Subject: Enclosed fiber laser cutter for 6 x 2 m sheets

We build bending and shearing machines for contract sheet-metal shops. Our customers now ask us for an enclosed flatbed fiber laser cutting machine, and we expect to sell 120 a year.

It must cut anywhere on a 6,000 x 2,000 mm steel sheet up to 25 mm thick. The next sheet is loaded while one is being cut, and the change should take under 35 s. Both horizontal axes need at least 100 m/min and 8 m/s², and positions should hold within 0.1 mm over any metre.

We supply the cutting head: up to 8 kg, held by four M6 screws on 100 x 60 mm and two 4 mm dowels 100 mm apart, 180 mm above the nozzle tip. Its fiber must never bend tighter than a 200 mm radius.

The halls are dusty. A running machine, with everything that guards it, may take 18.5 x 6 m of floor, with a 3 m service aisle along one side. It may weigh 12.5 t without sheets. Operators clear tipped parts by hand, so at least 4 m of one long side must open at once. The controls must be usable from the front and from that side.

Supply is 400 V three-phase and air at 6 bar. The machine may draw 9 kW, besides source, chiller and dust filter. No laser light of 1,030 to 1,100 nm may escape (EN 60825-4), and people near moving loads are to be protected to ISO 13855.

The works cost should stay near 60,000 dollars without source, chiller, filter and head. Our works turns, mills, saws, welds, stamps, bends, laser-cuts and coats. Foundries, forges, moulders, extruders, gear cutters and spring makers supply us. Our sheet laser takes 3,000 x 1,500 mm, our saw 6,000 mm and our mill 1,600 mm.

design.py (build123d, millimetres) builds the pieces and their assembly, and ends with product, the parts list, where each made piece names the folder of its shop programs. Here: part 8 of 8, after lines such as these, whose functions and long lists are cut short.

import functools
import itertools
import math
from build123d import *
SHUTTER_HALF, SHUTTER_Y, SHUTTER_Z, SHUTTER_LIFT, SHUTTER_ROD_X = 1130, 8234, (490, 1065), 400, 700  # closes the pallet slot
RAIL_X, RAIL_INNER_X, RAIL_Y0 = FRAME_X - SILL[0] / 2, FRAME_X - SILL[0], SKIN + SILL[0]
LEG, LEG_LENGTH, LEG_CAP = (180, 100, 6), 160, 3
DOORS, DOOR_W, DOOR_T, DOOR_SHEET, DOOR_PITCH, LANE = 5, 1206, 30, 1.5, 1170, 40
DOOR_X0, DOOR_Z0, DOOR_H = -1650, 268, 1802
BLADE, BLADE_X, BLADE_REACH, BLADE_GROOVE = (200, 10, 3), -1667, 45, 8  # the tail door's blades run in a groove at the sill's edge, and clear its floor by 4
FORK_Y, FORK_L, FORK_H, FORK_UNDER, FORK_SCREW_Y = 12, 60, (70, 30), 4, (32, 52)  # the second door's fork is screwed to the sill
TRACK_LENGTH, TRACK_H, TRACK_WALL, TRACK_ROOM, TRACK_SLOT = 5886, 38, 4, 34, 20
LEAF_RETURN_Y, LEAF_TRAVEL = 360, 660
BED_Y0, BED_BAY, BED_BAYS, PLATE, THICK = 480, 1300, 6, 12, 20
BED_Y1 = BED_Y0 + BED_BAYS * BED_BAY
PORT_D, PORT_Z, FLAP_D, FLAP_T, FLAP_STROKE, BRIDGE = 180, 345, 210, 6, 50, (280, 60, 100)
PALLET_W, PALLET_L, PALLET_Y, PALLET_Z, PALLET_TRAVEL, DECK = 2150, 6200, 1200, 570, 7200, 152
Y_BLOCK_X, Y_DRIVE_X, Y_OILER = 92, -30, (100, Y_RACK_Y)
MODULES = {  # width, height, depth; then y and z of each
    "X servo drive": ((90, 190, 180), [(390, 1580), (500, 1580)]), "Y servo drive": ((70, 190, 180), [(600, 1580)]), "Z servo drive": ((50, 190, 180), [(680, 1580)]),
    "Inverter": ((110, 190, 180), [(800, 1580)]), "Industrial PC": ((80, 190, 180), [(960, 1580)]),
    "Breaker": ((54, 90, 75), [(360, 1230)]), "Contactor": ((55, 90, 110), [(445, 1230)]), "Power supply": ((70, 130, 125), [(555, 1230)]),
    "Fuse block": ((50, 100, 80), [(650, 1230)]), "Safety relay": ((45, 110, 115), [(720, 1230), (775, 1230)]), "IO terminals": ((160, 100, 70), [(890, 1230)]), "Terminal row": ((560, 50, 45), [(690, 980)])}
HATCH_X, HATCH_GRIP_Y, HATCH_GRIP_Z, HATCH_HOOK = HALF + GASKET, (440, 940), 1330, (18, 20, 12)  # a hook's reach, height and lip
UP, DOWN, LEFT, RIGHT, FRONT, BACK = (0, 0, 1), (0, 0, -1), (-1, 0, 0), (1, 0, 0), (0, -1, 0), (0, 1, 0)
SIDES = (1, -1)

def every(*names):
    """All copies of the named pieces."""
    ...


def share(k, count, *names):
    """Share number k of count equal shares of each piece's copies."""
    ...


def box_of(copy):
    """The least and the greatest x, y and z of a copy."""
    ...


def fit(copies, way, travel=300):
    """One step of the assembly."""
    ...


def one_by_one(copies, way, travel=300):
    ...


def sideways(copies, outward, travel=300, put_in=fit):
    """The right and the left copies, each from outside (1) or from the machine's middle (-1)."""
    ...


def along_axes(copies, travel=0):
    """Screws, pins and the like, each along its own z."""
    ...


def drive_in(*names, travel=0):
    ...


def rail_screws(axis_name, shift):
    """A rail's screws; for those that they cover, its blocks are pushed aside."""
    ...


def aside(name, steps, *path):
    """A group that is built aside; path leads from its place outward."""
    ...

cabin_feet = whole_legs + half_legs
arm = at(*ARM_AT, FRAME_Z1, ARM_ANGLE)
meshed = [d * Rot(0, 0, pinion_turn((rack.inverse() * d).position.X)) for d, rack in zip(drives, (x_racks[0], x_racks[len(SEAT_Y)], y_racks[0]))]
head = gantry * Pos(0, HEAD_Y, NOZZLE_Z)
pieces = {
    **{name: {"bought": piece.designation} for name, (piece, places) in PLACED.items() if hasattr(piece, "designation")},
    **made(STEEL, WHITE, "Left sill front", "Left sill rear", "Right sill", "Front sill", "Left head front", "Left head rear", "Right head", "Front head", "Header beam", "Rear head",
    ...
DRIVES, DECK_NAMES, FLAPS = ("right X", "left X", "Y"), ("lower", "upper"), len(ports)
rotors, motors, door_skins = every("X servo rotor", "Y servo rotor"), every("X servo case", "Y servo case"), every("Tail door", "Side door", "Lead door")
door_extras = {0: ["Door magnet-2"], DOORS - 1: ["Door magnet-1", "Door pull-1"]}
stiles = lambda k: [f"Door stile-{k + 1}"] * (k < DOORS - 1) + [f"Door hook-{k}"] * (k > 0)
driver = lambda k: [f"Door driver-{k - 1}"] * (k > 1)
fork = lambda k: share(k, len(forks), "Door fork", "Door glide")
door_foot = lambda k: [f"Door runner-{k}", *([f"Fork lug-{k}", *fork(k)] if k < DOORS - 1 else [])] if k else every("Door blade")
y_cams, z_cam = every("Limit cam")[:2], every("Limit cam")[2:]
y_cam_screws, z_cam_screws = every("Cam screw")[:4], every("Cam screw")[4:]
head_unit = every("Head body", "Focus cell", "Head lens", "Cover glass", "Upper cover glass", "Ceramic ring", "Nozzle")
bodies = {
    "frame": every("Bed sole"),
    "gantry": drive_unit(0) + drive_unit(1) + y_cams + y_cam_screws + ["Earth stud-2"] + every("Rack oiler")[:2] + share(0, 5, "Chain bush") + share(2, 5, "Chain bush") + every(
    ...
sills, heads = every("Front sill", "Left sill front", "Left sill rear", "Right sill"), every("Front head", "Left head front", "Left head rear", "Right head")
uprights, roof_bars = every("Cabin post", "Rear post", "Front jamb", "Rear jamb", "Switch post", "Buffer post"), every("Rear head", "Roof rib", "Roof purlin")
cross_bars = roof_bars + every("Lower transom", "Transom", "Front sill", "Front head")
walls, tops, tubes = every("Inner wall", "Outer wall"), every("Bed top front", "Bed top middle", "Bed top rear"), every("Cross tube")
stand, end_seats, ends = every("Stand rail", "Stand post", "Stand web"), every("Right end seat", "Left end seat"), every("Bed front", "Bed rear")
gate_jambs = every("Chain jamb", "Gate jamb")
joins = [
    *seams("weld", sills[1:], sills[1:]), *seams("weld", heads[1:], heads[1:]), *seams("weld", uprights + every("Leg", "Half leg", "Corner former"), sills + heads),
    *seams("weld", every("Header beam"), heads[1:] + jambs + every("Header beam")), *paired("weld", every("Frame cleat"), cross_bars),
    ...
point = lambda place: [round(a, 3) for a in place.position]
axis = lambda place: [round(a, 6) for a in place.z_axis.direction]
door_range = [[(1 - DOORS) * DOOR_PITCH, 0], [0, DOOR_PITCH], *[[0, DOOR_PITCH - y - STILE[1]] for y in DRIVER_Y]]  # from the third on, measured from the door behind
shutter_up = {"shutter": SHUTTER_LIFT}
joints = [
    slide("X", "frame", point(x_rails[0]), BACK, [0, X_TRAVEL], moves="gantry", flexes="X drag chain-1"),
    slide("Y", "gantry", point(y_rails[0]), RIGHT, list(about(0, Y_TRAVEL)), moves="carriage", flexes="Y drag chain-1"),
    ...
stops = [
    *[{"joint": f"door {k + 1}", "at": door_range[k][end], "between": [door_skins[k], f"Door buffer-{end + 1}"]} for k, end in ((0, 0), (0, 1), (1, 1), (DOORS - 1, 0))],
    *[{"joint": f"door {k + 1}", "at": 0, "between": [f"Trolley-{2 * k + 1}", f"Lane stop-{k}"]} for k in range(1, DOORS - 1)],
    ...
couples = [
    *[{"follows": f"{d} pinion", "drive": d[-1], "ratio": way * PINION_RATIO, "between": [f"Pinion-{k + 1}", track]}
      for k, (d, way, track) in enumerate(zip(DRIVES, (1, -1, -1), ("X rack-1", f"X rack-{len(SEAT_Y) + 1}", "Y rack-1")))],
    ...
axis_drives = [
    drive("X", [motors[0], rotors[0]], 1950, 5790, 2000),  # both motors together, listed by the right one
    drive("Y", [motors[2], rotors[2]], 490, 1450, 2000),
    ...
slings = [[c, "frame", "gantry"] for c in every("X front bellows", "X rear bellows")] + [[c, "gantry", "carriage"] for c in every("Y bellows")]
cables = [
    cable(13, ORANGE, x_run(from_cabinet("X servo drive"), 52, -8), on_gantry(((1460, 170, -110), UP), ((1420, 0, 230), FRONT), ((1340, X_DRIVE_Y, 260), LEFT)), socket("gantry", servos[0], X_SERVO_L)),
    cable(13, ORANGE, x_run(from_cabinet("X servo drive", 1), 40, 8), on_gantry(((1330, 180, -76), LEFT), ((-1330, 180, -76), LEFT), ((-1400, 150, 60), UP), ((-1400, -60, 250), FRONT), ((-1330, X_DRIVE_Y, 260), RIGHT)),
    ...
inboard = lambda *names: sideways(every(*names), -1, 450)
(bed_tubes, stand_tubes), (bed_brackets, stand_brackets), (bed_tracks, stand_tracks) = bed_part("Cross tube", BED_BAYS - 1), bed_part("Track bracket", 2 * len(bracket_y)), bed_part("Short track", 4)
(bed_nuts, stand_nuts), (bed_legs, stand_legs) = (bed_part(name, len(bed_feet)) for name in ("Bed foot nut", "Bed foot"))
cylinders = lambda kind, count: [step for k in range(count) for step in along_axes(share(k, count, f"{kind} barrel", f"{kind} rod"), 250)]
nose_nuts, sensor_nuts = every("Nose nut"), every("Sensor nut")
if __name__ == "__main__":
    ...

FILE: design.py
    bed = [
        *one_by_one(share(0, 2, "Bed sole"), UP), *fit(bed_tubes, UP), *one_by_one(share(1, 2, "Bed sole"), DOWN), *one_by_one(every("Duct floor"), DOWN), *fit(every("Foot bar"), DOWN), *fit(bed_nuts, DOWN), *fit(bed_legs, DOWN),
        *fit(every("Drawer guide", "Drawer stop"), DOWN),
        *one_by_one(every("Inner wall"), UP, 700), *fit(every("Partition", "Girder rib"), UP, 700), *one_by_one(every("Outer wall"), UP, 700),
        *fit(every("Bed front"), FRONT), *fit(every("Bed rear"), BACK), *one_by_one(gate_jambs, FRONT), *fit(every("Exhaust collar"), BACK), *fit(every("Stop plate"), UP, 400), *fit(every("Motor plate"), UP, 500),
        *fit(bed_brackets + every("Lock bracket", "Lock guide", "Sensor bracket"), UP, 400), *one_by_one(every("Chain ledge"), LEFT), *sideways(bed_tracks, -1), *inboard("Long track"),
        *one_by_one(tops, UP), *fit(every("X stop", "Sensor tab"), UP), *fit(every("Upper tray bracket"), RIGHT),
        *fit(["Earth stud-1"], FRONT), *fit(every("Plate bush"), FRONT, 40),
        *inboard("Flap"), *inboard("Flap nut"), *sideways(nose_nuts[:FLAPS], -1), *inboard("Flap bridge"), *cylinders("Cylinder", FLAPS), *fit(nose_nuts[FLAPS:-2], BACK), *cylinders("Lock", 2),
        *aside("gearmotor", [*fit(every("Gearmotor case", "Gearmotor shaft"), UP), *fit(every("Sprocket key"), BACK), *fit(every("Drive sprocket"), RIGHT), *drive_in("Sprocket set screw")], (-5, 0, 0), (0, 0, 500)),
        *drive_in("Gearmotor screw"), *[{"put": share(k, 2, "Shield"), "path": [(-700 * s, 0, 0), (0, 0, -600)]} for k, s in enumerate(SIDES)],
        *drive_in("Shield screw", travel=700), *fit(every("Oil pump", "Valve terminal"), FRONT), *drive_in("Bed module screw"),
        *fit(every("Chute"), UP, 800), *drive_in("Chute screw"),
    ]

    def pallet(k, *path):
        own = lambda *names: share(k, 2, *names)
        return aside(f"{DECK_NAMES[k]} pallet", [
            *fit(own("Pallet end")[:1], UP), *fit(own("Pallet side"), UP), *fit(own("Pallet end")[1:] + own("Pallet cross"), UP), *sideways(own("Pallet cap"), 1), *fit(own("Comb"), UP), *fit(own("Chain dog", "Lock lug", "Pallet flag"), FRONT),
            *fit(own("Dog blade"), RIGHT), *fit(own("Chain link"), DOWN), *along_axes(own("Link bolt")),
            *along_axes(own("Roller bush")), *along_axes(own("Pallet roller", "Guide roller")), *along_axes(own("Roller nut")), *fit(own("Slat"), UP), *fit(every("Workpiece"), UP) * (k == 0)], *path)

    rails = every("Stand rail")
    stand_steps = [
        *one_by_one(rails[0:4:2], UP), *fit(stand_tubes, UP), *one_by_one(rails[1:4:2], LEFT), *fit(every("Stand post", "Stand web"), UP, 600), *one_by_one(rails[4:], UP),
        *fit(every("Lower tie", "Upper tie"), FRONT), *fit(every("Idler lug", "Idler spacer"), LEFT), *fit(every("Idler sprocket", "Idler hub"), LEFT),
        *drive_in("Idler bolt", "Idler nut", "Tension nut", "Tension screw"), *sideways(stand_brackets, -1),
        *sideways(every("Gate track") + stand_tracks, -1, put_in=one_by_one), *fit(every("Stand stop"), BACK), *fit(every("Foot block"), DOWN), *fit(stand_nuts, DOWN), *fit(stand_legs, DOWN), *along_axes(share(1, 2, "Pallet buffer")),
        *fit(every("Stand cap"), BACK, 40)]
    changer = [
        *along_axes(share(0, 2, "Pallet buffer")), *fit(every("Pallet sensor"), RIGHT, 80), *fit(sensor_nuts[:2], RIGHT, 80), *pallet(0, (0, BED_Y1, 0)),
        *aside("stand", stand_steps, (0, 500, 0)), *drive_in("Tie bolt"),
        {"put": every("Chain"), "in_place": "threaded"}, *pallet(1, (0, 0, 600)), *fit(every("Front deck"), UP), *drive_in("Deck screw", "Ball transfer"),
    ]
    end_seat = lambda k: aside(f"end seat {k + 1}", [*fit([end_seats[k]], UP), *fit(share(k, 2, "Pedestal"), UP), *fit(share(k, 2, "Saddle"), UP), *fit(["Earth stud-2"], BACK) * (k == 0)], (0, 0, 400))
    servo_drive = lambda k, back: [
        *aside(f"{DRIVES[k]} drive", [*fit(share(k, 3, "Reducer case", "Reducer output", "Reducer input"), UP), *fit(share(k, 3, "Drive plate"), DOWN), *along_axes(share(k, 3, "Reducer screw")),
                                      *fit(share(k, 3, "Pinion key"), axis(meshed[k] * Rot(0, 90, 0)), 30), *fit(share(k, 3, "Pinion"), DOWN)], back, (0, 0, 400)),
        *along_axes(share(k, 3, "Drive plate screw")), *fit([motors[k], rotors[k]], UP), *along_axes(share(k, 3, "Servo screw"))]
    z_unit = [
        *aside("Z body", [*fit(every("Z body"), UP), *fit(every("Y sensor"), UP), *fit(sensor_nuts[4:5], DOWN)], (0, 0, 700)), *drive_in("Y block screw"), *fit(every("Z rail", "Z block"), FRONT), *rail_screws("Z", (0, 0, -70)),
        *aside("spindle", [*fit(every("Ball screw", "Ball nut"), UP), *fit(every("Nut housing"), UP, 400), *drive_in("Ball nut screw")], (0, 0, -60), (0, -300, 0)),
        *[step for k in (0, 1) for step in fit(share(k, 2, "Thrust bearing outer", "Thrust bearing inner"), UP)], *fit(every("Lock nut"), UP),
        *aside("screw foot", [*fit(every("Screw foot"), UP), *fit(every("Foot bearing outer", "Foot bearing inner"), UP), *fit(every("Z low buffer"), UP)], (0, 0, -200)), *drive_in("Screw foot screw"),
        *fit(every("Lantern"), UP), *drive_in("Lantern screw"), *fit(every("Coupling"), UP), *fit(every("Z servo case", "Z servo rotor"), UP), *drive_in("Z servo screw", "Z sensor"), *fit(sensor_nuts[5:], FRONT),
        *aside("Z slide", [*fit(every("Z slide"), UP), *fit(every("Z top buffer"), UP), *fit(z_cam, BACK), *along_axes(z_cam_screws)], (0, -300, 0)), *drive_in("Z block screw", "Nut housing screw", "Head plate dowel"), *fit(every("Head plate"), FRONT), *drive_in("Head plate screw"),
        *fit(every("Mast"), FRONT), *drive_in("Mast screw", "Board spacer"), *fit(every("Carriage board"), BACK), *drive_in("Board screw"), *fit(every("Board hood"), BACK), *drive_in("Hood screw"),
    ]
    gantry_steps = [
        *one_by_one(every("Rail seat odd", "Rail seat even"), UP), *drive_in("Jack screw"), {"put": every("Seat grout"), "in_place": "poured"},
        *drive_in("Seat screw"), *[step for k in (0, 1) for step in fit(share(k, 2, "X rail", "X block"), UP)], *rail_screws("X", (0, 110, 0)),
        *one_by_one(every("X rack"), UP), *drive_in("X rack screw", "X buffer"), *fit(every("X sensor"), LEFT), *fit(sensor_nuts[2:4], LEFT),
        *end_seat(0), *end_seat(1), *drive_in("X block screw"), *fit(every("Scraper"), UP), *drive_in("Scraper screw"),
        *fit(every("Beam"), UP), *fit(every("Beam dowel"), UP, 40), *drive_in("Beam bolt"),
        *fit(share(0, 2, "Y rail", "Y block"), UP), *fit(share(1, 2, "Y rail", "Y block"), FRONT), *rail_screws("Y", (Y_BLOCK_X, 0, 0)), *one_by_one(every("Y rack"), UP), *drive_in("Y rack screw"),
        *fit(y_cams, UP), *along_axes(y_cam_screws),
        *aside("Y tray", [*fit(every("Y tray"), UP), *fit(every("Tray arm"), DOWN)], (0, 300, 0)), *drive_in("Tray arm screw"),
        *along_axes(every("Rack oiler")[:2]), *servo_drive(0, (4.5, 0, 0)), *servo_drive(1, (-4.5, 0, 0)), *z_unit, *along_axes(["Rack oiler-3"]), *servo_drive(2, (0, 4.5, 0)),
        *aside("head", fit(head_unit, UP) + fit(every("Head dowel"), BACK, 30), (0, -300, 0)), *drive_in("Head screw"), *sideways(every("Left carriage side", "Right carriage side"), 1), *drive_in("Side screw"),
        *aside("Z cover", [*fit(every("Z cover"), UP), *fit(every("Z lid"), UP), *fit(every("Gas manifold"), UP), *drive_in("Manifold screw")], (0, -400, 0)), *drive_in("Z cover screw"),
        *[step for k in (0, 1) for step in aside(f"drive cover {k + 1}", fit(share(k, 2, "Drive cover"), UP) + fit(share(k, 2, "Drive cheek"), UP, 450), (0, 0, 450))], *drive_in("Drive cover screw"),
        *[step for k, s in enumerate(SIDES) for step in aside(f"beam end {k + 1}", one_by_one(share(k, 2, "Beam end", "Buffer mount", "Y buffer"), (-s, 0, 0)), (s * 300, 0, 0))], *drive_in("Beam end screw"),
        *fit(every("X front bellows", "X rear bellows"), UP), *fit(every("Y bellows"), UP),
        *[{"put": [c], "in_place": "threaded"} for c in every("Y drag chain", "Z drag chain")], *along_axes(every("Chain bush")[2:], 60), *drive_in("Y chain foot screw", "Y chain end screw", "Z chain foot screw", "Z chain end screw"),
        *fit(every("Upper tray"), UP), *drive_in("Upper tray screw"),
    ]
    leg_nuts, rear_corners = every("Cabin foot nut"), every("Rear entry panel", "Rear corner panel")
    cleats_of = lambda *bars: [c for b in bars for c in share(cross_bars.index(b), len(cross_bars), "Frame cleat")]
    bolt_on = lambda *bars: along_axes([c for b in bars for c in share(cross_bars.index(b), len(cross_bars), "Cleat screw")])

    def wall(name, side, *more):
        """The right (1), left (-1) or front (0) wall of the skeleton, welded flat and stood on its feet."""
        own = lambda copies: [c for c in copies if side == (0 if sum(box_of(c)[1]) / 2 < RAIL_Y0 else math.copysign(1, sum(box_of(c)[0])))]
        return aside(name, [*one_by_one(own(sills), UP), *one_by_one(own(every("Leg", "Half leg")), DOWN), *fit(own(leg_nuts[:len(cabin_feet)]), DOWN), *fit(own(leg_nuts[len(cabin_feet):]), FRONT, LEG_LENGTH), *fit(own(every("Cabin foot")), DOWN),
                            *fit(own(uprights), UP), *one_by_one(own(heads), UP), *more], (600 * side, 0 if side else -600, 0))

    skeleton = [
        *wall("left wall", -1, *one_by_one(every("Header beam"), UP)),
        *wall("right wall", 1, *fit(every("Cabinet bar"), RIGHT), *fit(["Earth stud-3"], DOWN, 40), *fit(every("X tray"), LEFT), *drive_in("Lower tray screw")),
        *wall("front wall", 0, *fit(every("Nut plate"), LEFT, 400), *sideways(every("Corner former"), 1), *fit(cleats_of(*cross_bars[-2:]), BACK)), *bolt_on(*cross_bars[-2:]),
        *aside("lower transom", fit(every("Lower transom"), UP) + fit(cleats_of("Lower transom-1"), UP), (0, 300, 0)), *bolt_on("Lower transom-1"),
        *aside("transom", fit(every("Transom"), UP) + fit(cleats_of("Transom-1"), UP) + fit(every("Shutter bracket"), FRONT), (0, 300, 0)), *bolt_on("Transom-1"),
        *[step for k, c in enumerate(roof_bars) for step in aside(f"roof bar {k + 1}", fit([c], UP) + fit(cleats_of(c), FRONT), (0, 0, 300)) + bolt_on(c)],
        *drive_in("Tube bush", "Door switch", "Skin shim"), *along_axes(["Stop button-4"]),
    ]
    door_steps = lambda k: [*fit([door_skins[k]], UP), *fit(share(k, DOORS, "Door rib"), RIGHT), *one_by_one(door_foot(k)[:3], RIGHT if k else DOWN), *fit(stiles(k) + driver(k), UP, DOOR_H), *one_by_one(door_foot(k)[3:], BACK, 80),
                            *[step for c in door_extras.get(k, []) for step in (fit([c], RIGHT) if "pull" in c else fit([c], BACK if k else FRONT, 40))]]

    def door(k):
        """A door goes in from outside; the doors before it are lifted, so that its fork passes under them."""
        group, step = aside(f"door {k + 1}", door_steps(k), *[(0, 0, BLADE[1])] * (k == 0), (-400, 0, 0))
        lifted = {c: (0, 0, FORK_H[1]) for j in range(k + 1, DOORS) for s in door_steps(j) for c in s["put"] if k}
        return [group, step | ({"aside": lifted} if lifted else {})]

    cabin = [
        *skeleton, *fit(share(0, 2, "Leg cap"), BACK, 40), *fit(share(1, 2, "Leg cap"), FRONT, 40),
        {"put": every("X chain arm"), "path": [(25, 0, 0), (0, 500, 0)]}, *drive_in("Chain arm screw"), {"put": every("X drag chain"), "in_place": "threaded"}, *along_axes(every("Chain bush")[:2], 60), *drive_in("X chain foot screw", "X chain end screw", travel=60),
        *fit(every("Shutter barrel", "Shutter rod"), FRONT), *fit(nose_nuts[-2:], DOWN, 480), *fit(share(0, 2, "Shutter nut"), DOWN, 40),
        {"put": every("Shutter"), "path": [(0, 0, 300), (0, -200, 0), (0, 0, 1600)], "aside": {c: (0, 0, SHUTTER_LIFT) for c in every("Shutter rod") + share(0, 2, "Shutter nut")}},
        *fit(share(1, 2, "Shutter nut"), DOWN, 40), *fit(every("Shutter guide") + ["Door magnet-4"], FRONT, 60), *drive_in("Shutter guide screw"),
        *aside("cabinet", [*fit(every("Enclosure"), UP), *fit(["Sheet bush-2"], UP), *fit(every("Backplate"), RIGHT), *drive_in("Backplate screw"), *fit(every(*MODULES), RIGHT), *drive_in("Module screw")], (400, 0, 0)),
        *fit(every("Cabinet shim"), RIGHT), *drive_in("Enclosure screw"), *fit(every("Entry seal"), DOWN, 100), *fit(every("Door sill"), LEFT), *drive_in("Sill screw"), *fit(every("Jamb seal"), LEFT), *fit(every("Door buffer") + every("Door catch")[:2], LEFT), *fit(["Door catch-3"], FRONT),
        *[step for k in range(DOORS - 1, 0, -1) for step in door(k)], *one_by_one(fork(0), BACK, 80), *drive_in("Fork screw"), *door(0),
        *aside("door track", [*fit(every("Door track"), UP), *fit(every("Trolley"), FRONT, TRACK_LENGTH), *fit(every("Lane stop"), FRONT, TRACK_LENGTH), *drive_in("Lane stop screw")], (-400, 0, 0)),
        *fit(every("Hanger shim"), LEFT),
        *[{"put": screws, "path": [(0, 0, -200), (x, 0, 0)]} for screws, x in ((share(0, 2, "Track screw"), -400), (share(1, 2, "Track screw") + every("Hanger screw"), 400))],
        *[{"put": [c], "path": [(0, 0, -3), (-400, 0, 0)]} for c in every("Front soffit", "Rear soffit")],
        *aside("slit panel", fit(every("Slit panel"), UP) + fit(every("Slit pane"), RIGHT), (-300, 0, 0)), *drive_in("Key switch"),
        *one_by_one(every("Header skin short", "Header skin long", "Sill skin front", "Sill skin middle", "Sill skin rear", "Rear side panel"), LEFT),
        *aside("cabinet panel", [*fit(every("Cabinet panel"), UP), *fit(["Earth stud-4", "Fan-1"], LEFT), *drive_in("Fan screw"), *fit(["Stop button-3", "Main switch-1"], RIGHT), *fit(every("Switch nut")[2:], LEFT)], (300, 0, 0)),
        *fit(every("Right panel"), RIGHT), *one_by_one(every("Left corner", "Right corner", "Front panel"), FRONT), *drive_in("Top skin screw", "Low skin screw"), *drive_in("Cable bush"),
        *aside("hatch", [*fit(every("Cabinet hatch"), UP), *fit(["Earth stud-5"] + every("Hatch hook", "Vent mat"), LEFT), *fit(every("Hatch grip"), RIGHT), {"put": every("Hatch gasket"), "path": [(-3, 0, 0), (0, 0, -15), (-100, 0, 0)]}],
               (0, 0, HATCH_HOOK[2] + 2), (300, 0, 0)), *drive_in("Hatch screw"),
        *[step for k in (0, 1) for step in aside(f"rear corner {k + 1}", [*fit([rear_corners[k]], UP), *fit(share(k, 2, "Light barrier") + [f"Stop button-{k + 1}"] + ["Sheet bush-1"] * (k == 0), BACK),
                                                                          *along_axes(share(k, 2, "Barrier screw") + [f"Switch nut-{k + 1}"], 60)], (0, 300, 0))],
        *fit(every("Rear middle panel"), BACK), *drive_in("Rear screw"), *fit(every("Seam cover"), BACK), *drive_in("Seam screw"),
        *fit(every("Roof panel", "Roof panel notched"), UP), *drive_in("Roof screw"), *fit(every("Roof tape", "Roof box"), UP), *drive_in("Roof box screw"),
        *fit(every("Leaf spacer"), UP),
        *fit(every("Leaf shoe"), UP, 60), *drive_in("Shoe screw", travel=150),
        *drive_in("Leaf buffer", "Leaf buffer screw", travel=80),
        *aside("front door", [*fit(every("Sliding backing"), UP), *fit(every("Sliding rim"), DOWN, 2100), *fit(every("Leaf stiffener", "Leaf guide"), BACK, 500), *fit(every("Leaf lip", "Leaf rib"), BACK, 500),
                              *fit(every("Leaf astragal", "Leaf hanger"), LEFT), *drive_in("Leaf roller"),
                              *fit(every("Leaf bar"), DOWN), *fit(["Door magnet-3"], RIGHT, 40), *fit(every("Sliding facing"), FRONT, 500), *fit(every("Window pane", "Handle post"), FRONT),
                              *fit(every("Handle"), FRONT), *drive_in("Handle screw", travel=120), *fit(every("Leaf rail", "Leaf block"), DOWN), *rail_screws("Leaf", (-110, 0, 0)),
                              *fit(every("Leaf base"), DOWN), *drive_in("Leaf block screw")], (0, 0, 20), (0, -600, 0)), *drive_in("Leaf base screw", travel=120),
        *aside("fixed leaf", [*fit(every("Fixed backing"), UP), *one_by_one(every("Fixed rim", "Leaf cheek"), LEFT), *fit(every("Leaf lug"), BACK), *fit(every("Fixed facing"), FRONT, 500), *fit(every("Lamp strip"), BACK)], (0, -500, 0)),
        *drive_in("Spacer screw", "Lug screw"), *fit(every("Arm post"), UP), *drive_in("Arm post screw"), *fit(every("Friction ring"), UP),
    ]
    outward, inward = axis(arm * Rot(0, 90, 0)), axis(arm * Rot(0, -90, 0))
    console_arm = [
        *aside("console arm", [*fit(every("Arm root"), UP), *one_by_one(every("Arm bush")[::-1] + every("Arm stop pin"), DOWN), *one_by_one(every("Arm boom", "Arm elbow"), outward), *one_by_one(every("Arm drop", "Arm knuckle"), DOWN),
                               *one_by_one(every("Arm sleeve", "Arm inset"), inward, 100), *fit(every("Console clevis"), outward), *drive_in("Inset screw", "Clevis screw", "Tilt stop screw")], (0, 0, 1300)),
        *drive_in("Arm brake screw"),
    ]
    drawer_steps = [step for k in range(BED_BAYS) for step in aside(f"drawer {k + 1}", one_by_one(share(k, BED_BAYS, "Drawer", "Drawer wall"), UP) + fit(share(k, BED_BAYS, "Castor"), DOWN), (2500, 0, 0))]
    order = bed + changer + gantry_steps + cabin + console_arm + drawer_steps + fit(every("Barrier mirror"), UP)
    product = {
        "name": "Enclosed flatbed fiber laser cutter with pallet changer", "yearly": 120,
        "pieces": pieces, "bodies": bodies, "joins": joins, "joints": joints, "stops": stops, "couples": couples, "drives": axis_drives, "slings": slings, "cables": cables, "order": order,
        "tools": [{"on": "Head plate-1", "at": point(head), "payload_kg": 8}],
        "carries": [{"on": share(0, 2, "Slat"), "newtons": 23500}],
        "beside": every("Barrier mirror"),  # they stand on the floor round the pallet stand
        "show": [
            {"move": {"front door": LEAF_TRAVEL, **{f"door {k + 1}": door_range[k][1] for k in range(1, DOORS)}}, "seconds": 1.2},
            {"move": {"lower lock": FLAP_STROKE, "X": 400, "Y": -600, "flap 1": FLAP_STROKE, "flap 7": FLAP_STROKE}, "seconds": 0.7},
            {"move": {"Z": -288, "focus": -6}, "seconds": 0.6},
            {"move": {"Y": 600}, "seconds": 0.7, "steady": True}, {"move": {"X": 3000, "focus": 6}, "seconds": 1.2, "steady": True},
            {"move": {"Y": -600}, "seconds": 0.7, "steady": True}, {"move": {"X": 400}, "seconds": 1.2, "steady": True},
            {"move": {"Z": 0, "focus": 0, "flap 1": 0, "flap 7": 0, "lower lock": 0, **shutter_up}, "seconds": 0.6},
            {"move": {"lower pallet": PALLET_TRAVEL, "X": 0, "Y": 0}, "seconds": 2},
        ],
        "spec": {"grams": 11300000,
                 "volts": 400, "watts": 9000},  # without source, chiller and filter, which have their own supply
    }
